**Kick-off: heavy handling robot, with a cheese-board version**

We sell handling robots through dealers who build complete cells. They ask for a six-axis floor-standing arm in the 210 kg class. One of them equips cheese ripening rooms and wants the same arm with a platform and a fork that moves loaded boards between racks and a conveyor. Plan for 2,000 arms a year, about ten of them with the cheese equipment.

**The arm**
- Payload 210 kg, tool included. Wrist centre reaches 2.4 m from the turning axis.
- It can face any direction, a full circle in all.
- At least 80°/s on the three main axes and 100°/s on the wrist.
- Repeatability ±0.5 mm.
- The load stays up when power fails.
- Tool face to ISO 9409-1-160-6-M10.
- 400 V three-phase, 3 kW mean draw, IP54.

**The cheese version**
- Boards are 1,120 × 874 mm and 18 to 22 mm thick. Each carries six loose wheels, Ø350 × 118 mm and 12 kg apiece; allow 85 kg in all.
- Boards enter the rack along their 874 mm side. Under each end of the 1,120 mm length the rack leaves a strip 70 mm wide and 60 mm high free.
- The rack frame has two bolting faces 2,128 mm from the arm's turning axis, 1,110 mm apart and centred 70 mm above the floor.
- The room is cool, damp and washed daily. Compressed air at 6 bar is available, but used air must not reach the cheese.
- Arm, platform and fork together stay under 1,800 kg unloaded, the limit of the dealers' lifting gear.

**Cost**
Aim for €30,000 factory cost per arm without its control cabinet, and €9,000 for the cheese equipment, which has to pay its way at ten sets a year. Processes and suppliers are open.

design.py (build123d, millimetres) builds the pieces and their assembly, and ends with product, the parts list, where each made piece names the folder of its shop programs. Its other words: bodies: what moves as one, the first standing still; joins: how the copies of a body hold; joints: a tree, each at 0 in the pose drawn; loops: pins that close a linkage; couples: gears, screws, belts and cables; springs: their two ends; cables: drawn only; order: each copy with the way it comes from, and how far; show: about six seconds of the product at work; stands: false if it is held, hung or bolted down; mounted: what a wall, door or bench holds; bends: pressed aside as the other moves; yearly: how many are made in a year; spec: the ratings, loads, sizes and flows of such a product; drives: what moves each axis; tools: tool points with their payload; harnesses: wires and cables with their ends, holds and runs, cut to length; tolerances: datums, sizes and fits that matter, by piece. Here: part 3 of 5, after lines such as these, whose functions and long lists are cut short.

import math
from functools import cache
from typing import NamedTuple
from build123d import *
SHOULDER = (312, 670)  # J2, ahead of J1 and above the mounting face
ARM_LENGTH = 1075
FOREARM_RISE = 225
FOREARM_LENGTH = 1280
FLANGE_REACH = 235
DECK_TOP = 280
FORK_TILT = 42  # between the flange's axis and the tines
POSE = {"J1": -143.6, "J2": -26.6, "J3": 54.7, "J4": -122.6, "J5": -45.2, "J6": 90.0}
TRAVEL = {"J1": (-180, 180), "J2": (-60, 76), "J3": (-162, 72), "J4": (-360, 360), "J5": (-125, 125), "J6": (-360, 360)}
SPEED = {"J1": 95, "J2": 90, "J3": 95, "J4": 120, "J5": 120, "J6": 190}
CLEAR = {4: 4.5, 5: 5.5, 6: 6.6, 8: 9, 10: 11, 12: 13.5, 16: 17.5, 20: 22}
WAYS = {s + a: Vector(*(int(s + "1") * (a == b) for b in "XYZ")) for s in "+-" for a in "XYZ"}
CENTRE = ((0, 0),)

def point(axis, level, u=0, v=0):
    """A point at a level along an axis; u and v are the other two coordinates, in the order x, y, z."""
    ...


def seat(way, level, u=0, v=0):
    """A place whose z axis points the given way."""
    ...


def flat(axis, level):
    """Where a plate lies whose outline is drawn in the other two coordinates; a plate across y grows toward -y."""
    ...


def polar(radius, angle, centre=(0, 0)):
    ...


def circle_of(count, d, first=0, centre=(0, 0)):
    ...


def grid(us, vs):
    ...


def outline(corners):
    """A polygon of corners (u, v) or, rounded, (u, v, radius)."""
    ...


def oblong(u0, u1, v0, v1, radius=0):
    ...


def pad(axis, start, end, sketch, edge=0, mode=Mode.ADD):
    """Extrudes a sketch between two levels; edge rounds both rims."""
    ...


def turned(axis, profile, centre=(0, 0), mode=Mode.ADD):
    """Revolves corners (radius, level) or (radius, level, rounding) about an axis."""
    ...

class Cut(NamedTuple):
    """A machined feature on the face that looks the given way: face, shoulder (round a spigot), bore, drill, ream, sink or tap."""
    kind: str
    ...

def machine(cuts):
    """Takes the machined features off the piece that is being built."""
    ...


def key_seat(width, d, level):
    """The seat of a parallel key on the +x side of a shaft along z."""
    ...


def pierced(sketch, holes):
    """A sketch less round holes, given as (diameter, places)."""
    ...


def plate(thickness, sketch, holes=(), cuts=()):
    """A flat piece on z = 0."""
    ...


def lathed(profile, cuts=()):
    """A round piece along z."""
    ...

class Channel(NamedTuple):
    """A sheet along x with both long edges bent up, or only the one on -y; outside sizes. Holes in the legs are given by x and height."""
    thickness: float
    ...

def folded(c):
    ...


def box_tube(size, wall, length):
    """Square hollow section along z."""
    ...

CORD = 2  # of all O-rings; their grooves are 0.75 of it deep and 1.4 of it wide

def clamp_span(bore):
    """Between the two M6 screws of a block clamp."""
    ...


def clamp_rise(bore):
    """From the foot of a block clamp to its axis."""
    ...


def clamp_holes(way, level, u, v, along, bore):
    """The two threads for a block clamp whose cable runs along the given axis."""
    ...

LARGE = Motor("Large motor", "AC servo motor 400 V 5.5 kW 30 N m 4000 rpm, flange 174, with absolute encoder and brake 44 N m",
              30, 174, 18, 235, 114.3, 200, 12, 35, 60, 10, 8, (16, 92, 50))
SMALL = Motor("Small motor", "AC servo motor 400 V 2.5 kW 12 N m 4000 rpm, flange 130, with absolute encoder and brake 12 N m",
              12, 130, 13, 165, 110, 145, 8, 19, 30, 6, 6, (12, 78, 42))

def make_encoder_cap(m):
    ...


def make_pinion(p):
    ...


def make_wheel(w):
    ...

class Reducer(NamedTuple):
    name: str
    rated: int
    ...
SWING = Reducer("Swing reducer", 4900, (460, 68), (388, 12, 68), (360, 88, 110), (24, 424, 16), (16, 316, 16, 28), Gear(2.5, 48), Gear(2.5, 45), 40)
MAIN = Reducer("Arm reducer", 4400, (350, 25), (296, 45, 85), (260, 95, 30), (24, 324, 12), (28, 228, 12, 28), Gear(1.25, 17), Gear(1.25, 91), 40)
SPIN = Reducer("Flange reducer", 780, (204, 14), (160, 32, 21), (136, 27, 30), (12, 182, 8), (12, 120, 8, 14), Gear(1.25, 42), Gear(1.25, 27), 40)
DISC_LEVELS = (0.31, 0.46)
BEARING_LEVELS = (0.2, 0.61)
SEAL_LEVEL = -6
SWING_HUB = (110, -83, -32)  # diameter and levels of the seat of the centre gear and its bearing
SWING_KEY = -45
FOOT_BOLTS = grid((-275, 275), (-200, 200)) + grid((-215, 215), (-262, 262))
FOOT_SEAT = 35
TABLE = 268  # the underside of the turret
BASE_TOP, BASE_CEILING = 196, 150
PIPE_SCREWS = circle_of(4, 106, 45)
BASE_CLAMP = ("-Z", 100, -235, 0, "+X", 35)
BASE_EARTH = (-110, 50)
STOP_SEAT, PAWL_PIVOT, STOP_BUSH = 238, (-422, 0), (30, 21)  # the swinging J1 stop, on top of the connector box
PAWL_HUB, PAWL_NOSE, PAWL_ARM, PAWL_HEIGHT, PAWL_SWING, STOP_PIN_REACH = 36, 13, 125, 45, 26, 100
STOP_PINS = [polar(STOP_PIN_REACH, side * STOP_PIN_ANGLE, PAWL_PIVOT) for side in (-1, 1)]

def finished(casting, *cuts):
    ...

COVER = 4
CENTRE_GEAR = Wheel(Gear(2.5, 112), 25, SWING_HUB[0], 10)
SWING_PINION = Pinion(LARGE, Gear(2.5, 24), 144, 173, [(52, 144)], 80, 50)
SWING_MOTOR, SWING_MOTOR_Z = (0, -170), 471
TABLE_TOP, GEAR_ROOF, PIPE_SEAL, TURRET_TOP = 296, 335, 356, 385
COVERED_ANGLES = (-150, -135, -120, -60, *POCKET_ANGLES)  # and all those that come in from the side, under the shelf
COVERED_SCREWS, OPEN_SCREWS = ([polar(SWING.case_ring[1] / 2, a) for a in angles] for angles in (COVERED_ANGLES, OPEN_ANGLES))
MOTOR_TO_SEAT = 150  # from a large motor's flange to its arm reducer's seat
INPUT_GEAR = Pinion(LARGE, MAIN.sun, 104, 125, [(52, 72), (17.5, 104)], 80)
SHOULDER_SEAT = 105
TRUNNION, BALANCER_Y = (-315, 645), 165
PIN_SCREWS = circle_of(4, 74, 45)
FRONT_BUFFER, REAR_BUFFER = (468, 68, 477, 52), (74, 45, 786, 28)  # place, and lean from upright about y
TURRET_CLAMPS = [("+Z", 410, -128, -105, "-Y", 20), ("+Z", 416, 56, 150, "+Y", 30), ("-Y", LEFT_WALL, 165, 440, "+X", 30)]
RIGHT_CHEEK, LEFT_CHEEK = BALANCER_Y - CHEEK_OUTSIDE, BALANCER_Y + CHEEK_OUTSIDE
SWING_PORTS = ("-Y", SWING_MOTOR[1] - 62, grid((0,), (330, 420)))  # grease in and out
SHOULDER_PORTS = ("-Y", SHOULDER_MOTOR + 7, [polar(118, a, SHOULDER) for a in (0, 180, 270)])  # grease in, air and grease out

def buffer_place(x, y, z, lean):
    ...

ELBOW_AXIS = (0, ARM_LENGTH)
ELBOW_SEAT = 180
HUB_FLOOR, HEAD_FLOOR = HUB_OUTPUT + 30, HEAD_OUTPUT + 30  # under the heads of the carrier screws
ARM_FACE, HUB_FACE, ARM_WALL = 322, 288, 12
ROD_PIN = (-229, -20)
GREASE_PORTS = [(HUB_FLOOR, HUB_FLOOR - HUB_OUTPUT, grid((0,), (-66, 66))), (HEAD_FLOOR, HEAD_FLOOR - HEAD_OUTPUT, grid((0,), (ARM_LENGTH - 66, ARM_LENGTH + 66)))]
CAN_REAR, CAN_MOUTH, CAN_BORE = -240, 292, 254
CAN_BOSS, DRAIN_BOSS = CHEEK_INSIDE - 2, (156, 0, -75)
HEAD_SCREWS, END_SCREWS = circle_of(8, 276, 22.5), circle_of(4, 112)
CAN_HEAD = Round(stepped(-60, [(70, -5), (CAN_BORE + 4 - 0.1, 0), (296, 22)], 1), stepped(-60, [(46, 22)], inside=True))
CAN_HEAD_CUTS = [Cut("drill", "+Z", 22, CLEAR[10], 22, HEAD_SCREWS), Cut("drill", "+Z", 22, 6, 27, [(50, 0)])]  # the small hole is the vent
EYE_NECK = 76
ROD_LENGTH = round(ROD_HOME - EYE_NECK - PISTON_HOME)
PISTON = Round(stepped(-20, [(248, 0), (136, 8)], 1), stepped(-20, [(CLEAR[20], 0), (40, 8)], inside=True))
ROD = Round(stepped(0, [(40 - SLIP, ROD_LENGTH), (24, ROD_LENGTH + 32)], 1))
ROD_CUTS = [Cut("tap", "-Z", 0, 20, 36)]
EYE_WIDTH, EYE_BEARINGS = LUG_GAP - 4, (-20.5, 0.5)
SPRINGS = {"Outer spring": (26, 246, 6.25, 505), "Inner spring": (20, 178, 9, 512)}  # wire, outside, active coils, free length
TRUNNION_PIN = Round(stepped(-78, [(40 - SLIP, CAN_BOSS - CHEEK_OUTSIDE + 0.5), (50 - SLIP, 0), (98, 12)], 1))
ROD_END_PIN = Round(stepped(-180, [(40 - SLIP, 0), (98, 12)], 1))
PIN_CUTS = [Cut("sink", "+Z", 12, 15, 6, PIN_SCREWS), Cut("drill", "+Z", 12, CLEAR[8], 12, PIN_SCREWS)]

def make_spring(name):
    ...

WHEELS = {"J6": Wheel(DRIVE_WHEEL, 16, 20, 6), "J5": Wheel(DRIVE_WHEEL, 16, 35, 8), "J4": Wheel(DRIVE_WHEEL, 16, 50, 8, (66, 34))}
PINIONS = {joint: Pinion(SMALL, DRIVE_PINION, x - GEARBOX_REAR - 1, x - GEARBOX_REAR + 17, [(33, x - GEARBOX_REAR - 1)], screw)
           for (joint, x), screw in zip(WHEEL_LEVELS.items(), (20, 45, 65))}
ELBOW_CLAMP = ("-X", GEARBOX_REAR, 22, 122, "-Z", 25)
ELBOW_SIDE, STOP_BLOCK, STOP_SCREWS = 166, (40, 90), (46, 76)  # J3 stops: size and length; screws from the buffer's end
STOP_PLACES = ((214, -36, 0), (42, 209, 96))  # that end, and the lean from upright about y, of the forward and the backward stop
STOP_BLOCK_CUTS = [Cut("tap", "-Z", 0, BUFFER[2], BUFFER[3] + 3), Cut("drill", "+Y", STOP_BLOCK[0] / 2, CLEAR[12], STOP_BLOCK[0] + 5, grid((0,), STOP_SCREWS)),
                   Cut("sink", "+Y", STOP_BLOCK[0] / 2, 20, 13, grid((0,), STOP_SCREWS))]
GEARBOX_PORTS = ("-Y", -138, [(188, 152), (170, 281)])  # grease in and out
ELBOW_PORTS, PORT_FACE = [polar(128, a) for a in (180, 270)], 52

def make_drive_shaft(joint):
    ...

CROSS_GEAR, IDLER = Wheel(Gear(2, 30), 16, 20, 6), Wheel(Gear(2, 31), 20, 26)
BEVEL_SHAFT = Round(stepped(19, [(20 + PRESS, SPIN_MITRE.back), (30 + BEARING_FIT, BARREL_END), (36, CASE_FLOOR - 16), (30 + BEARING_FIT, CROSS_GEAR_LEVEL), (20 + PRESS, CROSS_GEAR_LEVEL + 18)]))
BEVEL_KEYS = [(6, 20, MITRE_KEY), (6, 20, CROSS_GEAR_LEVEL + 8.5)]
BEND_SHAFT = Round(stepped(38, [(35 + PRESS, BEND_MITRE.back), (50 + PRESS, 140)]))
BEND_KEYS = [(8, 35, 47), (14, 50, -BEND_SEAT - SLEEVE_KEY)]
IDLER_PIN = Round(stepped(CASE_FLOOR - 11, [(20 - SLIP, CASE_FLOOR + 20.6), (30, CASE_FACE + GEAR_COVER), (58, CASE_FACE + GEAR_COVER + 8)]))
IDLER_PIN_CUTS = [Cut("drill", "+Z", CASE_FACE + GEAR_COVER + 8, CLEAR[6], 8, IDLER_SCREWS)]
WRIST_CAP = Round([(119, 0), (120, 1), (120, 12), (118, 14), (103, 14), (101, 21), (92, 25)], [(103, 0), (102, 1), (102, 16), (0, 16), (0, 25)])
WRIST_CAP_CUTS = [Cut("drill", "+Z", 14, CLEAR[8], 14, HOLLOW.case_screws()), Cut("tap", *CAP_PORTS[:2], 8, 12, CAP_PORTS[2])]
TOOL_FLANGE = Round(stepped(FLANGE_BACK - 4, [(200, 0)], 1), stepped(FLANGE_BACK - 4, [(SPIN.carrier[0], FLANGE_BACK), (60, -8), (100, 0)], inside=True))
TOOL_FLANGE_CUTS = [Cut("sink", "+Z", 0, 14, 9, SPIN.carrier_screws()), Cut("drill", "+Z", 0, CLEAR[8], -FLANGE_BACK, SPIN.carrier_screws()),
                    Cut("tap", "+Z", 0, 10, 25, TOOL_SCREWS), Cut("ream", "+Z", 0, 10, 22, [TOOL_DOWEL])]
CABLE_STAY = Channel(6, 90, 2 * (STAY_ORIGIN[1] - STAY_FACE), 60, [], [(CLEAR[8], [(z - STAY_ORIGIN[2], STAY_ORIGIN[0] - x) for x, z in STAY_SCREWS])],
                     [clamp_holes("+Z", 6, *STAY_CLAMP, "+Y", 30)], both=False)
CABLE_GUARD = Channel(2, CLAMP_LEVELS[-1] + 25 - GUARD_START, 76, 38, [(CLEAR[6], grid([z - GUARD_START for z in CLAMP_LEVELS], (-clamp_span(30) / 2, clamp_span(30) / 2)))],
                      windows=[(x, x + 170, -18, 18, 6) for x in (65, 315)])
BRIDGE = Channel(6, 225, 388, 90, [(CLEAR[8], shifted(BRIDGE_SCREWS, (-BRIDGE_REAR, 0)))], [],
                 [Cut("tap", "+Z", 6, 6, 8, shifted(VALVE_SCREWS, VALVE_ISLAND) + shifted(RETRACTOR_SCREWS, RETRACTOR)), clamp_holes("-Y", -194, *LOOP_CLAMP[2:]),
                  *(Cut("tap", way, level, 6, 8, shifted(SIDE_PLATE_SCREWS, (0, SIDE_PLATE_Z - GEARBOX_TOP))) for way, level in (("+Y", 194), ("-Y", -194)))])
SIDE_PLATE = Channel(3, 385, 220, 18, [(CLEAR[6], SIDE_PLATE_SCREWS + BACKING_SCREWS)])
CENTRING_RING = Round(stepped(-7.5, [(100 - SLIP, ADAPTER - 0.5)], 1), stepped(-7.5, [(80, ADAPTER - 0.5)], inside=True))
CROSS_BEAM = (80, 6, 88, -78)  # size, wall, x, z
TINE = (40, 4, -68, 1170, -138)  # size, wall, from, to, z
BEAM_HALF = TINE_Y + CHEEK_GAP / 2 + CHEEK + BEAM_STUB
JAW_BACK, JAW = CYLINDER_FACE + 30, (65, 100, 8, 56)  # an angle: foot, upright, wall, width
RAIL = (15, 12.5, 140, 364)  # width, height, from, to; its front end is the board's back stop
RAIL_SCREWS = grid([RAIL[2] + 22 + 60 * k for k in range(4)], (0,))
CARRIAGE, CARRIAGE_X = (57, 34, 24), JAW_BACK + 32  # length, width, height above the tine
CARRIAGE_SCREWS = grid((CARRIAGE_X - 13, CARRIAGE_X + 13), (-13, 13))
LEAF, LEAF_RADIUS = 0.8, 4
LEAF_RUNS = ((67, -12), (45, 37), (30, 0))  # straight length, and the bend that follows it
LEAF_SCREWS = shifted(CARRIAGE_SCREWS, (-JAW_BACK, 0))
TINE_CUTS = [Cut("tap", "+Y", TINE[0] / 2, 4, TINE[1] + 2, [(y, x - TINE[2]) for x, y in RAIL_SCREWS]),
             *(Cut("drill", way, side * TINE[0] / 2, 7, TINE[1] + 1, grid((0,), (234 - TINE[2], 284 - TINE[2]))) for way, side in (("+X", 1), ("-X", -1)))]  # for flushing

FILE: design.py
def make_clamp_leaf():
    """A spring leaf along x, drawn free: flat under the jaw, down to its heel, and up again as a lead-in."""
    at, slope, under, over = (0, 0), 0, [(0, 0)], [(0, LEAF)]
    for length, bend in LEAF_RUNS:
        radii = (LEAF_RADIUS + LEAF * (bend > 0), LEAF_RADIUS + LEAF * (bend < 0)) if bend else (0, 0)
        setback = radii[0] * math.tan(math.radians(abs(bend) / 2))
        corner = polar(length + setback, slope, at)
        under.append((*corner, radii[0]))
        over.append((*polar(LEAF / math.cos(math.radians(bend / 2)), slope + bend / 2 + 90, corner), radii[1]))
        slope += bend
        at = polar(setback, slope, corner)
    with BuildPart() as leaf:
        pad("Y", -JAW[3] / 2, JAW[3] / 2, outline(under + over[::-1]))
        machine([Cut("drill", "+Z", LEAF, CLEAR[4], LEAF, LEAF_SCREWS)])
    return leaf.part


def rail_section(play=0):
    half, top = RAIL[0] / 2 + play, RAIL[1] + play
    side = [(half, 0), (half, 4 + play), (half - 2, 6 + play), (half - 2, 8 - play), (half, 10 - play), (half, top)]
    return outline(side + [(-y, z) for y, z in side[::-1]])


def make_guide_rail():
    with BuildPart() as rail:
        pad("X", *RAIL[2:], rail_section())
        machine([Cut("drill", "+Z", RAIL[1], CLEAR[4], RAIL[1], RAIL_SCREWS), Cut("sink", "+Z", RAIL[1], 7.5, 5.5, RAIL_SCREWS)])
    return rail.part


def make_guide_carriage():
    length, width, top = CARRIAGE
    with BuildPart() as carriage:
        pad("X", CARRIAGE_X - 20, CARRIAGE_X + 20, oblong(-width / 2, width / 2, 4.5, top))
        pad("X", CARRIAGE_X - length / 2, CARRIAGE_X + length / 2, oblong(0.5 - width / 2, width / 2 - 0.5, 4.5, top - 1, 1))  # end caps and wipers
        pad("X", *RAIL[2:], rail_section(0.03), mode=Mode.SUBTRACT)
        machine([Cut("drill", "+Z", top, 4, 6, CARRIAGE_SCREWS)])
    return carriage.part


# ---------------------------------------------------------------- platform and floor frame
DECK = (452, 555, 20)  # half sizes, thickness
FRAME_TUBE = (80, 8, 70)  # size, wall, height of the axis
FRAME_TOP = FRAME_TUBE[2] + FRAME_TUBE[0] / 2
FRAME_X, TIES_X, INNER_BEAM_Y = (-548, 2120), (540, 1900), 345
SKIRT_FOOT, END_PLATE, SKIRT = 545, 8, 5
DECK_CUTS = [Cut("tap", "+Z", DECK[2], 20, DECK[2] + 5, [(y, x) for x, y in FOOT_BOLTS])]
FEET_X, FOOT_SCREWS = (-463, 463), grid((-50, 50), (-18, 18))
FLOOR_BEAM_CUTS = [Cut("tap", "+Y", FRAME_TUBE[0] / 2, 10, FRAME_TUBE[1] + 4, [(v, x + u) for x in FEET_X for u, v in FOOT_SCREWS])]
FOOT_BLOCK, FOOT_BLOCK_Z = (50, 40, 34), 50
FOOT_SOLE, FOOT_STUD, ANCHORS = 8, 116, grid((-32, 32), (38,))  # away from the beam is +y
DUCT_START, DUCT_Y = 585, 455
DUCT_TIES = grid(range(50, 1250, 95), (26, 44, 62))  # holes for the ties of the cabinet's cables
CABLE_DUCT = Channel(2, 1270, 190, 90, leg_holes=[(8, DUCT_TIES)])
FOOT_BLOCK_CUTS = [Cut("tap", "+Z", FOOT_BLOCK[2], 20, FOOT_BLOCK[2] + 5)]
DECK_UNDERSIDE = DECK_TOP - DECK[2]
SKIRT_LEAN = math.degrees(math.atan2(SKIRT_FOOT - DECK[0], DECK_UNDERSIDE - FRAME_TOP))


def make_deck():
    return plate(DECK[2], oblong(-DECK[0], DECK[0], -DECK[1], DECK[1], 3), cuts=DECK_CUTS)


def make_platform_end():
    return plate(END_PLATE, outline([(-SKIRT_FOOT, FRAME_TOP), (-400, FRAME_TOP), (-365, 188, 20), (365, 188, 20), (400, FRAME_TOP), (SKIRT_FOOT, FRAME_TOP),
                                     (DECK[0], DECK_UNDERSIDE), (-DECK[0], DECK_UNDERSIDE)]))


def make_deck_rib():
    inset = SKIRT / math.cos(math.radians(SKIRT_LEAN))
    return plate(END_PLATE, outline([(inset - SKIRT_FOOT, FRAME_TOP), (SKIRT_FOOT - inset, FRAME_TOP), (DECK[0] - inset, DECK_UNDERSIDE), (inset - DECK[0], DECK_UNDERSIDE)]))


def make_platform_skirt():
    return plate(SKIRT, oblong(0, 172, END_PLATE - DECK[1], DECK[1] - END_PLATE))


def make_floor_beam():
    with BuildPart() as beam:
        add(Pos(0, 0, FRAME_X[0]) * box_tube(*FRAME_TUBE[:2], FRAME_X[1] - FRAME_X[0]))
        machine(FLOOR_BEAM_CUTS)
    return beam.part


def make_foot_plate():
    return plate(END_PLATE, oblong(-70, 70, -46, 46, 12), [(CLEAR[10], FOOT_SCREWS)])


def make_foot_block():
    return plate(FOOT_BLOCK[2], oblong(-FOOT_BLOCK[0] / 2, FOOT_BLOCK[0] / 2, -FOOT_BLOCK[1] / 2, FOOT_BLOCK[1] / 2), cuts=FOOT_BLOCK_CUTS)


def make_levelling_foot():
    with BuildPart() as foot:
        pad("Z", 0, FOOT_SOLE, pierced(outline([(-70, -50, 10), (70, -50, 10), (70, 68, 50), (-70, 68, 50)]), [(14, ANCHORS)]))
        turned("Z", [(0, FOOT_SOLE), (26, FOOT_SOLE), (18, 20, 4), (10, 20), (10, FOOT_STUD, 3), (0, FOOT_STUD)])
    return foot.part


def make_floor_anchor():
    """Stud, washer and nut, as far as they stand above the floor"""
    with BuildPart() as anchor:
        turned("Z", [(0, 0), (6, 0), (6, FOOT_SOLE), (12, FOOT_SOLE), (12, FOOT_SOLE + 2.5), (6, FOOT_SOLE + 2.5), (6, 30, 2), (0, 30)])
        pad("Z", FOOT_SOLE + 2.5, FOOT_SOLE + 13, outline(circle_of(6, 21)))
    return anchor.part


def make_beam_flange():
    """Bolts the end of a floor beam to the frame of the rack stations."""
    return plate(END_PLATE, oblong(-75, 75, -46, 46, 10), [(CLEAR[10], grid((-58, 58), (-26, 26)))])


def make_inner_beam():
    return box_tube(*FRAME_TUBE[:2], TIES_X[1] - TIES_X[0] - FRAME_TUBE[0])


def make_cable_duct():
    return folded(CABLE_DUCT)


# ---------------------------------------------------------------- pieces that differ only in their sizes
def keyed_shaft(shape, keys):
    with BuildPart() as shaft:
        turned("Z", shape.profile)
        for width, d, level in keys:
            key_seat(width, d, level)
    return shaft.part


def make_swing_pinion():
    return make_pinion(SWING_PINION)


def make_input_gear():
    return make_pinion(INPUT_GEAR)


def make_centre_gear():
    return make_wheel(CENTRE_GEAR)


def make_cross_gear():
    return make_wheel(CROSS_GEAR)


def make_idler_gear():
    return make_wheel(IDLER)


def make_j4_pinion():
    return make_pinion(PINIONS["J4"])


def make_j4_drive_gear():
    return make_wheel(WHEELS["J4"])


def make_j4_drive_shaft():
    return make_drive_shaft("J4")


def make_j5_pinion():
    return make_pinion(PINIONS["J5"])


def make_j5_drive_gear():
    return make_wheel(WHEELS["J5"])


def make_j5_drive_shaft():
    return make_drive_shaft("J5")


def make_j6_pinion():
    return make_pinion(PINIONS["J6"])


def make_j6_drive_gear():
    return make_wheel(WHEELS["J6"])


def make_j6_drive_shaft():
    return make_drive_shaft("J6")


def make_large_motor_cap():
    return make_encoder_cap(LARGE)


def make_small_motor_cap():
    return make_encoder_cap(SMALL)


def make_balancer_head():
    return lathed(CAN_HEAD.profile, CAN_HEAD_CUTS)


def make_balancer_piston():
    return lathed(PISTON.profile)


def make_balancer_rod():
    return lathed(ROD.profile, ROD_CUTS)


def make_trunnion_pin():
    return lathed(TRUNNION_PIN.profile, PIN_CUTS)


def make_rod_pin():
    return lathed(ROD_END_PIN.profile, PIN_CUTS)


def make_bevel_shaft():
    return keyed_shaft(BEVEL_SHAFT, BEVEL_KEYS)


def make_j5_input_shaft():
    return keyed_shaft(BEND_SHAFT, BEND_KEYS)


def make_idler_pin():
    return lathed(IDLER_PIN.profile, IDLER_PIN_CUTS)


def make_wrist_cap():
    return lathed(WRIST_CAP.profile, WRIST_CAP_CUTS)


def make_tool_flange():
    return lathed(TOOL_FLANGE.profile, TOOL_FLANGE_CUTS)


def make_centring_ring():
    return lathed(CENTRING_RING.profile)


def make_cable_stay():
    return folded(CABLE_STAY)

def make_cable_guard():
    return folded(CABLE_GUARD)


def make_valve_bridge():
    return folded(BRIDGE)


def make_side_plate():
    return folded(SIDE_PLATE)


BEAM_CLAMPS = {f"{hand} clip": ("-Y", -CROSS_BEAM[0] / 2, 0, BEAM_HALF + y, "+Z", 20) for hand, y in (("right", -330), ("left", 330))}
BEAM_CUTS = [clamp_holes(*c) for c in BEAM_CLAMPS.values()]


def make_fork_beam():
    return finished(box_tube(*CROSS_BEAM[:2], 2 * BEAM_HALF), BEAM_CUTS)


def make_tine():
    return finished(box_tube(*TINE[:2], TINE[3] - TINE[2]), TINE_CUTS)


def make_floor_tie():
    return box_tube(*FRAME_TUBE[:2], 2 * DECK[1] - FRAME_TUBE[0])


def make_outer_spring():
    return make_spring("Outer spring")


def make_inner_spring():
    return make_spring("Inner spring")


# ================================================================ where everything sits
BASE = Pos(0, 0, DECK_TOP) * Rot(0, 0, 90)
TURRET = BASE * Rot(0, 0, POSE["J1"])
ARM = TURRET * Pos(SHOULDER[0], 0, SHOULDER[1]) * Rot(0, POSE["J2"], 0)
ELBOW = ARM * Pos(0, 0, ARM_LENGTH) * Rot(0, POSE["J3"], 0)
FOREARM = ELBOW * Pos(0, 0, FOREARM_RISE)
WRIST = FOREARM * Pos(FOREARM_LENGTH, 0, 0) * Rot(POSE["J4"], 0, 0)
YOKE = WRIST * Rot(0, POSE["J5"], 0)
FLANGE = YOKE * Pos(FLANGE_REACH, 0, 0) * Rot(POSE["J6"], 0, 0)
FORK = FLANGE * Rot(0, -FORK_TILT, 0)


def rod_line(lean):
    """From the balancer's trunnions to the rod pin, at an angle of J2."""
    return (Pos(point("Y", 0, *SHOULDER)) * Rot(0, lean, 0) * seat("+Y", 0, *ROD_PIN)).position - point("Y", 0, *TRUNNION)


def can_tilt(line):
    return math.degrees(math.atan2(line.X, line.Z))


ROD_LINE = rod_line(POSE["J2"])
CAN = TURRET * Pos(point("Y", BALANCER_Y, *TRUNNION)) * Rot(0, can_tilt(ROD_LINE), 0)
PISTON_LEVEL = ROD_LINE.length - EYE_NECK - ROD_LENGTH
SPRING_LENGTH = CAN_MOUTH - 5 - PISTON_LEVEL

PLACES, BODIES, BODY_OF, MOTORS, HOLDS, EARTHS = {}, {"base": []}, {}, {}, {}, {}
JOINS, JOINTS, COUPLES, DRIVES = [], [], [], []


def spot(frame, *at):
    return [round(v, 4) for v in (frame * Pos(*at or (0, 0, 0))).position]


def heading(frame, way="+Z", length=1):
    return [round(v, 7) for v in ((frame * Pos(WAYS[way])).position - frame.position) * length]


def place(piece, body, *locations):
    """Records copies of a piece on a body, and gives their names."""
    names = []
    for location in locations:
        PLACES.setdefault(piece, []).append(location)
        names.append(f"{piece}-{len(PLACES[piece])}")
        BODY_OF[names[-1]] = body
    BODIES.setdefault(body, []).extend(names)
    return names


def put(names, frame=None, way="+Z", travel=60):
    return {"put": names, "from": heading(frame, way), "travel": travel} if frame is not None else {"put": names}


def fit(piece, body, location, way="+Z", travel=60, on=None, by="press"):
    """The step that brings one copy in along an axis of its own; on names what it is joined to."""
    names = place(piece, body, location)
    JOINS.extend([names[0], other, by] for other in ([on] if isinstance(on, str) else on or []))
    return put(names, location if way else None, way, travel)


def last(piece):
    return f"{piece}-{len(PLACES[piece])}"


def group(name, steps, frame, way, travel):
    return [{"group": name, "steps": steps}, put(["@" + name], frame, way, travel)]


LOCKED, SEALED, RUSTLESS = ", thread lock", ", thread sealant", ", stainless"


def set_out(piece, body, frame, way, level, at, travel=20):
    """The step that brings like small parts to their places on a face."""
    return put(place(piece, body, *(frame * seat(way, level, *p) for p in at)), frame, way, travel)


def plugs(body, frame, way, level, at):
    return screws(8, 12, body, frame, way, level, at, SEALED)


def screws(size, length, body, frame, way, level, at, kind=""):
    return set_out(f"Screw M{size}x{length}{kind}", body, frame, way, level, at, length + 2)


def cornered(step, frame, way, travel):
    """A step whose way in has a second leg."""
    return {"put": step["put"], "path": [[v * step["travel"] for v in step["from"]], heading(frame, way, travel)]}


def screws_from_the_side(size, length, body, frame, way, level, at, link):
    """A ring of screws that faces a wall: one half comes in from above the link, the other from below."""
    upper = [p for p in at if (link.inverse() * frame * seat(way, level, *p)).position.Z > 1]
    halves = {"+Z": upper, "-Z": [p for p in at if p not in upper]}
    return [cornered(screws(size, length, body, frame, way, level, half) | {"travel": length + 10}, link, side, 200) for side, half in halves.items()]


def key(width, d, level, shaft, location):
    return fit(f"Key {width}", BODY_OF[shaft], location * Pos(d / 2, 0, level), "+X", 12, shaft)


def bearing(name, location, shaft, housing, way, travel=60):
    rings = place(f"Bearing {name} inner ring", shaft[0], location) + place(f"Bearing {name} outer ring", housing[0], location)
    JOINS.extend([[rings[0], shaft[1], "press"], [rings[1], housing[1], "glue"]])  # the outer ring slides into its H7 seat with retaining compound, which keeps it from creeping
    return put(rings, location, way, travel)


def hinge(name, on, moves, location, **more):
    JOINTS.append({"name": name, "type": "hinge", "on": on, "moves": moves, "at": spot(location), "axis": heading(location), **more})


def geared(body, on, location, drive, ratio, between, **more):
    """A shaft that turns on a body of its own, and follows another."""
    hinge(body, on, body, location)
    COUPLES.append({"follows": body, "drive": drive, "ratio": ratio, "between": between, **more})


def turn_between(a, b):
    across = (a.inverse() * b * Pos(1, 0, 0)).position
    return math.degrees(math.atan2(across.Y, across.X))


def meshed(location, gear, mate_location, mate):
    """Turns a gear about its axis until a gap meets the mate's tooth."""
    def bearing_of(a, b):
        toward = (a.inverse() * b * Pos(0, 0, 30)).position
        return math.degrees(math.atan2(toward.Y, toward.X))
    return location * Rot(0, 0, bearing_of(location, mate_location) + (bearing_of(mate_location, location) * mate.teeth - 180) / gear.teeth)


def main_axis(joint, on, moves, location):
    hinge(joint, on, moves, location, range=[round(end - POSE[joint], 1) for end in TRAVEL[joint]])
    if joint in ("J4", "J6"):
        JOINTS[-1]["after"] = {"J5": -POSE["J5"]}


def reducer(joint, r, case, carrier, sense):
    """Places the parts of a reducer between two (body, location) pairs, and gives their names and the place of the sun gear."""
    turn = turn_between(case[1], carrier[1])
    crank_turn = -r.pins * turn
    names = place(f"{r.name} case", *case) + place(f"{r.name} carrier", *carrier)
    output = next(name for name in names for axis in JOINTS if axis["name"] == joint and axis["moves"] == BODY_OF[name])
    names += place(f"{r.name} main bearing", case[0], *(case[1] * Pos(0, 0, r.level(share)) for share in BEARING_LEVELS))
    cranks = [carrier[1] * Pos(*p) * Rot(0, 0, crank_turn) for p in circle_of(3, r.crank_circle)]
    for k, location in enumerate(cranks, 1):
        names += place(f"{r.name} crank", f"{joint} crank {k}", location)
    for share, side, which in zip(DISC_LEVELS, (1, -1), ("first", "second")):
        names += place(f"{r.name} {which} disc", f"{joint} {which} disc", carrier[1] * Pos(*polar(side * r.throw, crank_turn), r.level(share)))
        geared(f"{joint} {which} disc", f"{joint} crank 1", cranks[0] * Pos(side * r.throw, 0, r.level(share)), joint, r.pins * sense, [names[-1], output], unit=True)
        JOINTS[-1]["range"] = sorted(round(r.pins * sense * (end - POSE[joint]), 1) for end in TRAVEL[joint])
    for k, location in enumerate(cranks, 1):
        geared(f"{joint} crank {k}", carrier[0], location, f"{joint} first disc", -1, [names[3 + k], names[7]], unit=True)
    return names, case[1] * Rot(0, 0, r.ratio * turn)


def sealed(joint, r, names, case, way, travel, *more):
    """The steps that give a reducer its O-rings and bring it in."""
    ring = fit(f"O-ring {seal_bore(r)}x{CORD}", case[0], case[1] * Pos(0, 0, SEAL_LEVEL), "-Z", r.body[1])
    if r is not SPIN:  # whose output looks to the air
        more += (fit(f"O-ring {r.face_seal}x{CORD}", BODY_OF[names[1]], case[1] * Pos(0, 0, r.carrier[1] - CORD / 4), travel=10),)
    return group(f"{joint} reducer", [put(names), ring, *more], case[1], way, travel)


def seal_bore(unit):
    return round(unit.body[0] - 1.5 * CORD if isinstance(unit, Reducer) else unit.pilot + 5)


def motor(joint, m, body, location, rotor, pinion_name, pinion, ratio, rated, peak, cages=()):
    """The steps that dress a motor on the bench and screw it on; cages are the bodies of bearings that are followed as they turn."""
    spins = f"{joint} rotor"
    names = [place(f"{m.name} {part}", body, location)[0] for part in ("frame", "stator", "brake", "encoder")] + place(f"{m.name} rotor", spins, rotor)
    rear, front = m.span(0.12, 0.9)
    for cage, level in zip([*cages, body, body], (front, rear - 15)):
        names += place(f"{m.name} bearing", cage, location * Pos(0, 0, level))
    MOTORS[joint] = m, names[0], location
    DRIVES.append({"joint": joint, "by": [names[1], names[4]], "rated": min(rated, round(0.85 * m.torque * ratio)), "peak": peak, "speed": SPEED[joint], "brake": True})
    bench = [put(names), fit(f"{m.name} cap", body, location * seat("-Z", -m.length)),
             screws(4, 20 if m is SMALL else 25, body, location, "-Z", -m.length - m.cap[0], m.cap_screws),
             fit(f"O-ring {seal_bore(m)}x{CORD}", body, location * Pos(0, 0, -CORD / 4), travel=80),
             key(m.key, m.shaft, m.key_level, names[4], rotor), fit(pinion_name, spins, rotor, travel=80),
             screws(m.end_screw, pinion.screw_length, spins, rotor, "+Z", pinion.end - pinion.sunk, CENTRE, LOCKED) | {"travel": pinion.end}]
    return [*group(f"{joint} motor", bench, location, "-Z", pinion.end + 30), screws(m.screw, 25 if m is SMALL else 35, body, location, "-Z", -m.flange, m.screws())]


def clamp(hold, body, frame, way, level, u, v, along, bore, cover=0, kind="", bite=7):
    """The steps for a block clamp on a face, which is one of the holds of the harness."""
    location = frame * Plane(point(way, level, u, v), x_dir=WAYS[along], z_dir=WAYS[way]).location
    half, top = clamp_span(bore) / 2, 2 * clamp_rise(bore) + cover
    steps = [fit(f"Cable clamp {bore}", body, location, travel=20), screws(6, 5 * math.ceil((top + bite) / 5), body, location, "+Z", top, grid([0], [-half, half]), kind)]
    HOLDS[hold] = {"by": last(f"Cable clamp {bore}"), "at": spot(location, 0, 0, clamp_rise(bore)), "along": heading(location, "+X")}
    return steps


def platform_steps():
    steps, half = [], FRAME_TUBE[0] / 2
    beams = [Plane((0, side * DECK[1], FRAME_TUBE[2]), x_dir=(0, 0, -side), z_dir=(1, 0, 0)).location for side in (-1, 1)]
    steps.append(fit("Floor beam", "base", beams[0], None))
    steps.append(fit("Floor tie", "base", seat("+Y", half - DECK[1], TIES_X[0], FRAME_TUBE[2]), on="Floor beam-1", by="weld"))  # all welds are TIG
    steps.append(fit("Inner beam", "base", seat("+X", TIES_X[0] + half, INNER_BEAM_Y, FRAME_TUBE[2]), on="Floor tie-1", by="weld"))
    steps.append(fit("Floor tie", "base", seat("+Y", half - DECK[1], TIES_X[1], FRAME_TUBE[2]), "+X", on=["Floor beam-1", "Inner beam-1"], by="weld"))
    steps.append(fit("Floor beam", "base", beams[1], "+Y", on=["Floor tie-1", "Floor tie-2"], by="weld"))
    for k, side in enumerate((-1, 1), 1):
        steps.append(fit("Beam flange", "base", seat("+X", FRAME_X[1], side * DECK[1], FRAME_TUBE[2]), on=f"Floor beam-{k}", by="weld"))
    for k, level in enumerate((END_PLATE - DECK[1], DECK[1]), 1):
        steps.append(fit("Platform end", "base", flat("Y", level), "+Y", on=f"Floor beam-{k}", by="weld"))
    for y in (-150, 150):
        steps.append(fit("Deck rib", "base", flat("Y", y + END_PLATE / 2), "+Y", on="Floor tie-1", by="weld"))
    uprights = ["Platform end-1", "Platform end-2", "Deck rib-1", "Deck rib-2"]
    for angle in (0, 180):
        steps.append(fit("Platform skirt", "base", Rot(0, 0, angle) * Pos(DECK[0], 0, DECK_UNDERSIDE) * Rot(0, 90 - SKIRT_LEAN, 0) * Pos(0, 0, -SKIRT), on=uprights, by="weld"))
    steps.append(fit("Deck", "base", flat("Z", DECK_UNDERSIDE), on=uprights + ["Platform skirt-1", "Platform skirt-2"], by="weld"))
    steps.append(fit("Cable duct", "base", seat("-Z", FRAME_TOP + CABLE_DUCT.height, DUCT_START, DUCT_Y), "-Z", on=["Inner beam-1", "Floor beam-2"], by="weld"))  # stitched
    for side, x in grid((-1, 1), FEET_X):
        face = seat("+Y" if side > 0 else "-Y", side * (DECK[1] + half), x, FRAME_TUBE[2])
        axis = Pos(x, side * (DECK[1] + half + END_PLATE + FOOT_BLOCK[1] / 2), 0) * Rot(0, 0, 90 - 90 * side)
        foot = [fit("Foot plate", "base", face, None)]
        foot.append(fit("Foot block", "base", axis * Pos(0, 0, FOOT_BLOCK_Z), travel=90, on=last("Foot plate"), by="weld"))
        foot += [fit("Levelling foot", "base", axis, "-Z", 100), fit("Nut M20", "base", axis * Pos(0, 0, FOOT_BLOCK_Z + FOOT_BLOCK[2]))]
        steps += [*group(f"foot {len(PLACES['Foot plate'])}", foot, face, "+Z", 100), set_out("Washer M10", "base", face, "+Z", END_PLATE, FOOT_SCREWS),
                  screws(10, 20, "base", face, "+Z", END_PLATE + 2, FOOT_SCREWS, RUSTLESS + LOCKED), set_out("Floor anchor", "base", axis, "+Z", 0, ANCHORS[:1])]
    return steps


def swing_steps():
    """Base, J1 and turret: the turret takes the reducer with its gear and bearing upside down on the bench, and is then set on the base."""
    main_axis("J1", "base", "turret", BASE * Pos(0, 0, TABLE))
    case = ("turret", TURRET * seat("-Z", TABLE))
    names, sun = reducer("J1", SWING, case, ("base", BASE * seat("-Z", TABLE)), 1)
    names += place("Swing reducer sun gear", "J1 centre gear", sun)
    geared("J1 centre gear", "turret", sun, "J1", SWING.ratio, [names[-1], names[1]], unit=True)
    turret = [fit("Turret", "turret", TURRET, None), plugs("turret", TURRET, *SWING_PORTS), plugs("turret", TURRET, *SHOULDER_PORTS),
              fit("Lip seal", "turret", TURRET * Pos(0, 0, PIPE_SEAL), "-Z", 120, "Turret-1"),
              *sealed("J1", SWING, names, case, "+Z", 120, key(10, SWING_HUB[0], SWING_KEY, names[-1], sun),
                      fit("Centre gear", "J1 centre gear", sun * Pos(0, 0, SWING_HUB[2] - CENTRE_GEAR.width), "-Z", 110, names[-1]),
                      bearing("61822", TURRET * Pos(0, 0, GEAR_ROOF), ("J1 centre gear", names[-1]), ("turret", "Turret-1"), "+Z")),
              {**screws(16, 50, "turret", TURRET, "+Z", TABLE_TOP, OPEN_SCREWS), "travel": 150}]
    past_the_lugs = {-120: -160, -60: -20}
    for angle, at in zip(COVERED_ANGLES, COVERED_SCREWS):
        turret.append(cornered(screws(16, 50, "turret", TURRET, "+Z", TABLE_TOP, [at]), TURRET * Rot(0, 0, past_the_lugs.get(angle, angle)), "+X", 240))
    bench = [fit("Base", "base", BASE, None), *group("turret", turret, TURRET, "+Z", 200), screws(16, 55, "base", BASE, "-Z", BASE_CEILING, SWING.carrier_screws()),
             fit("Cable pipe", "base", BASE, "-Z", 400), screws(6, 20, "base", BASE, "-Z", BASE_CEILING - 8, PIPE_SCREWS), *clamp("base", "base", BASE, *BASE_CLAMP),
             screws(6, 12, "base", BASE, "-Z", BASE_CEILING, [BASE_EARTH])]
    EARTHS["base"] = last("Screw M6x12")
    pivot = BASE * seat("+Z", STOP_SEAT + STOP_BUSH[1] / 2, *PAWL_PIVOT)
    hinge("J1 stop", "base", "J1 stop", pivot, range=[-PAWL_SWING, PAWL_SWING])
    bench += [set_out("Stop bush", "base", BASE, "+Z", STOP_SEAT, [PAWL_PIVOT, *STOP_PINS]), screws(16, 40, "base", BASE, "+Z", STOP_SEAT + STOP_BUSH[1], STOP_PINS, LOCKED),
              fit("Stop pawl", "J1 stop", BASE * seat("+Z", STOP_SEAT + 0.5, *PAWL_PIVOT)),
              set_out("Large washer M16", "base", BASE, "+Z", STOP_SEAT + STOP_BUSH[1], [PAWL_PIVOT]), screws(16, 45, "base", BASE, "+Z", STOP_SEAT + STOP_BUSH[1] + 3, [PAWL_PIVOT], LOCKED)]
    steps = group("base", bench, BASE, "+Z", 100)
    for way in ("+Y", "-Y"):
        bolts = [p for p in FOOT_BOLTS if p[1] * WAYS[way].Y > 0]
        steps += [cornered(step, BASE, way, 400) for step in (set_out("Washer M20", "base", BASE, "+Z", FOOT_SEAT, bolts), screws(20, 60, "base", BASE, "+Z", FOOT_SEAT + 3, bolts))]
    for hold, c in zip(("right post", "left post", "left wall"), TURRET_CLAMPS):
        steps += [cornered(step, TURRET, "+Z", 450) if hold == "left wall" else step for step in clamp(hold, "turret", TURRET, *c)]
    location = TURRET * seat("-Z", SWING_MOTOR_Z, *SWING_MOTOR) * Rot(0, 0, 180)
    rotor, step_up = meshed(location, SWING_PINION.gear, sun, CENTRE_GEAR.gear), CENTRE_GEAR.gear.teeth / SWING_PINION.gear.teeth
    steps += motor("J1", LARGE, "turret", location, rotor, "Swing pinion", SWING_PINION, step_up * SWING.ratio, SWING.rated, 11000)
    geared("J1 rotor", "turret", rotor, "J1 centre gear", -step_up, ["Swing pinion-1", "Centre gear-1"])
    return steps


def arm_motor(joint, body, case, sun, sense):
    rotor = sun * Pos(0, 0, -MOTOR_TO_SEAT)
    steps = motor(joint, LARGE, body, case * Pos(0, 0, -MOTOR_TO_SEAT) * Rot(0, 0, 90), rotor, "Input gear", INPUT_GEAR, MAIN.ratio, MAIN.rated, 11000)
    geared(f"{joint} rotor", body, rotor, f"{joint} crank 1", -MAIN.ratio / MAIN.pins, [last("Input gear"), BODIES[f"{joint} crank 1"][0]])
    return steps


def shoulder_steps():
    """J2, the lower arm and its stops."""
    main_axis("J2", "turret", "lower arm", ARM * seat("+Y", SHOULDER_SEAT))
    case = ("turret", TURRET * seat("+Y", SHOULDER_SEAT, *SHOULDER))
    names, sun = reducer("J2", MAIN, case, ("lower arm", ARM * seat("+Y", SHOULDER_SEAT)), 1)
    steps = [fit("Buffer", "turret", TURRET * buffer_place(*b), travel=30) for b in (FRONT_BUFFER, REAR_BUFFER)]
    steps += [*sealed("J2", MAIN, names, case, "+Z", 100), screws(12, 45, "turret", case[1], "+Z", MAIN.flange[1], MAIN.case_screws()),
              {**fit("Lower arm", "lower arm", ARM, "+Y", 340), "turn": {"at": spot(ARM), "axis": heading(ARM, "+Y"), "angle": 50}},
              screws(12, 55, "lower arm", ARM, "+Y", HUB_FLOOR, MAIN.carrier_screws())]
    steps += [plugs("lower arm", ARM, "+Y", floor, at) for floor, _, at in GREASE_PORTS]
    return steps + arm_motor("J2", *case, sun, 1)


def balancer_steps():
    piston, eye, head = CAN * Pos(0, 0, PISTON_LEVEL), CAN * Pos(0, 0, ROD_LINE.length), CAN * Pos(0, 0, CAN_MOUTH)
    lines = [rod_line(lean) for lean in range(TRAVEL["J2"][0], TRAVEL["J2"][1] + 1)]
    over_j2 = lambda measure: [math.floor(min(map(measure, lines)) - measure(ROD_LINE)), math.ceil(max(map(measure, lines)) - measure(ROD_LINE))]
    hinge("balancer swing", "turret", "balancer", CAN * seat("+Y", 0), range=over_j2(can_tilt))
    JOINTS.append({"name": "balancer stroke", "type": "slide", "on": "balancer", "moves": "balancer rod", "at": spot(head), "axis": heading(CAN),
                   "range": over_j2(abs)})
    plunger = [fit("Balancer rod", "balancer rod", piston, None), fit("Balancer piston", "balancer rod", piston, "-Z"), screws(20, 50, "balancer rod", piston, "-Z", -20, CENTRE, LOCKED)]
    bench = [fit("Balancer can", "balancer", CAN, None), *group("plunger", plunger, CAN, "+Z", 520),
             *(fit(name, "balancer", piston, travel=520) for name in SPRINGS),
             *group("can head", [fit("Balancer head", "balancer", head, None), fit("Rod bush", "balancer", head * Pos(0, 0, -38), travel=70, on="Balancer head-1")], CAN, "+Z", 200),
             screws(10, 40, "balancer", head, "+Z", 22, HEAD_SCREWS), fit("Rod eye", "balancer rod", eye),
             *(fit("Needle bearing HK4020", "balancer rod", eye * seat("+Y", level), on="Rod eye-1") for level in EYE_BEARINGS),
             *(fit("Needle bearing HK4020", "balancer", CAN * seat(way, side * (CAN_BOSS - 20)), on="Balancer can-1") for way, side in (("+Y", 1), ("-Y", -1))),
             fit("Balancer end cover", "balancer", CAN * seat("-Z", CAN_REAR - 6)), screws(6, 12, "balancer", CAN, "-Z", CAN_REAR - 6 - COVER, END_SCREWS)]
    # A press holds the springs while the head is screwed on, and a jack screw through the rear opening while the pins go in; the eye has thread lock
    steps = group("balancer", bench, CAN, "-Z", 700)
    for piece, body, location in (("Trunnion pin", "turret", TURRET * seat("-Y", RIGHT_CHEEK, *TRUNNION)), ("Trunnion pin", "turret", TURRET * seat("+Y", LEFT_CHEEK, *TRUNNION)),
                                  ("Rod pin", "lower arm", ARM * seat("+Y", HUB_FACE, *ROD_PIN))):
        steps += [fit(piece, body, location, travel=200), screws(8, 20, body, location, "+Z", 6, PIN_SCREWS, LOCKED)]
    return steps


def elbow_steps():
    """J3: the reducer is screwed to the housing on the bench, and both to the head of the lower arm."""
    main_axis("J3", "lower arm", "elbow", ELBOW * seat("+Y", ELBOW_SEAT))
    case = ("elbow", ELBOW * seat("+Y", ELBOW_SEAT))
    names, sun = reducer("J3", MAIN, case, ("lower arm", ARM * seat("+Y", ELBOW_SEAT, *ELBOW_AXIS)), -1)
    bench = [fit("Elbow housing", "elbow", ELBOW, None), plugs("elbow", ELBOW, "-Y", PORT_FACE, ELBOW_PORTS), plugs("elbow", ELBOW, *GEARBOX_PORTS)]
    for x, z, lean in STOP_PLACES:
        block = ELBOW * buffer_place(x, ELBOW_SIDE + STOP_BLOCK[0] / 2, z, lean)
        bench += [fit("Stop block", "elbow", block, "+Y"), screws(12, 45, "elbow", block, "+Y", STOP_BLOCK[0] / 2 - STOP_BLOCK_CUTS[-1].depth, grid((0,), STOP_SCREWS), LOCKED),
                  fit("Buffer", "elbow", block * seat("-Z", 0), travel=30)]
    bench += [*sealed("J3", MAIN, names, case, "+Z", 100), screws(12, 45, "elbow", case[1], "+Z", MAIN.flange[1], MAIN.case_screws()), *clamp("gearbox", "elbow", ELBOW, *ELBOW_CLAMP)]
    return [*group("elbow", bench, ELBOW, "-Y", 150), screws(12, 55, "lower arm", ARM, "+Y", HEAD_FLOOR, MAIN.carrier_screws(ELBOW_AXIS)), *arm_motor("J3", *case, sun, -1)]
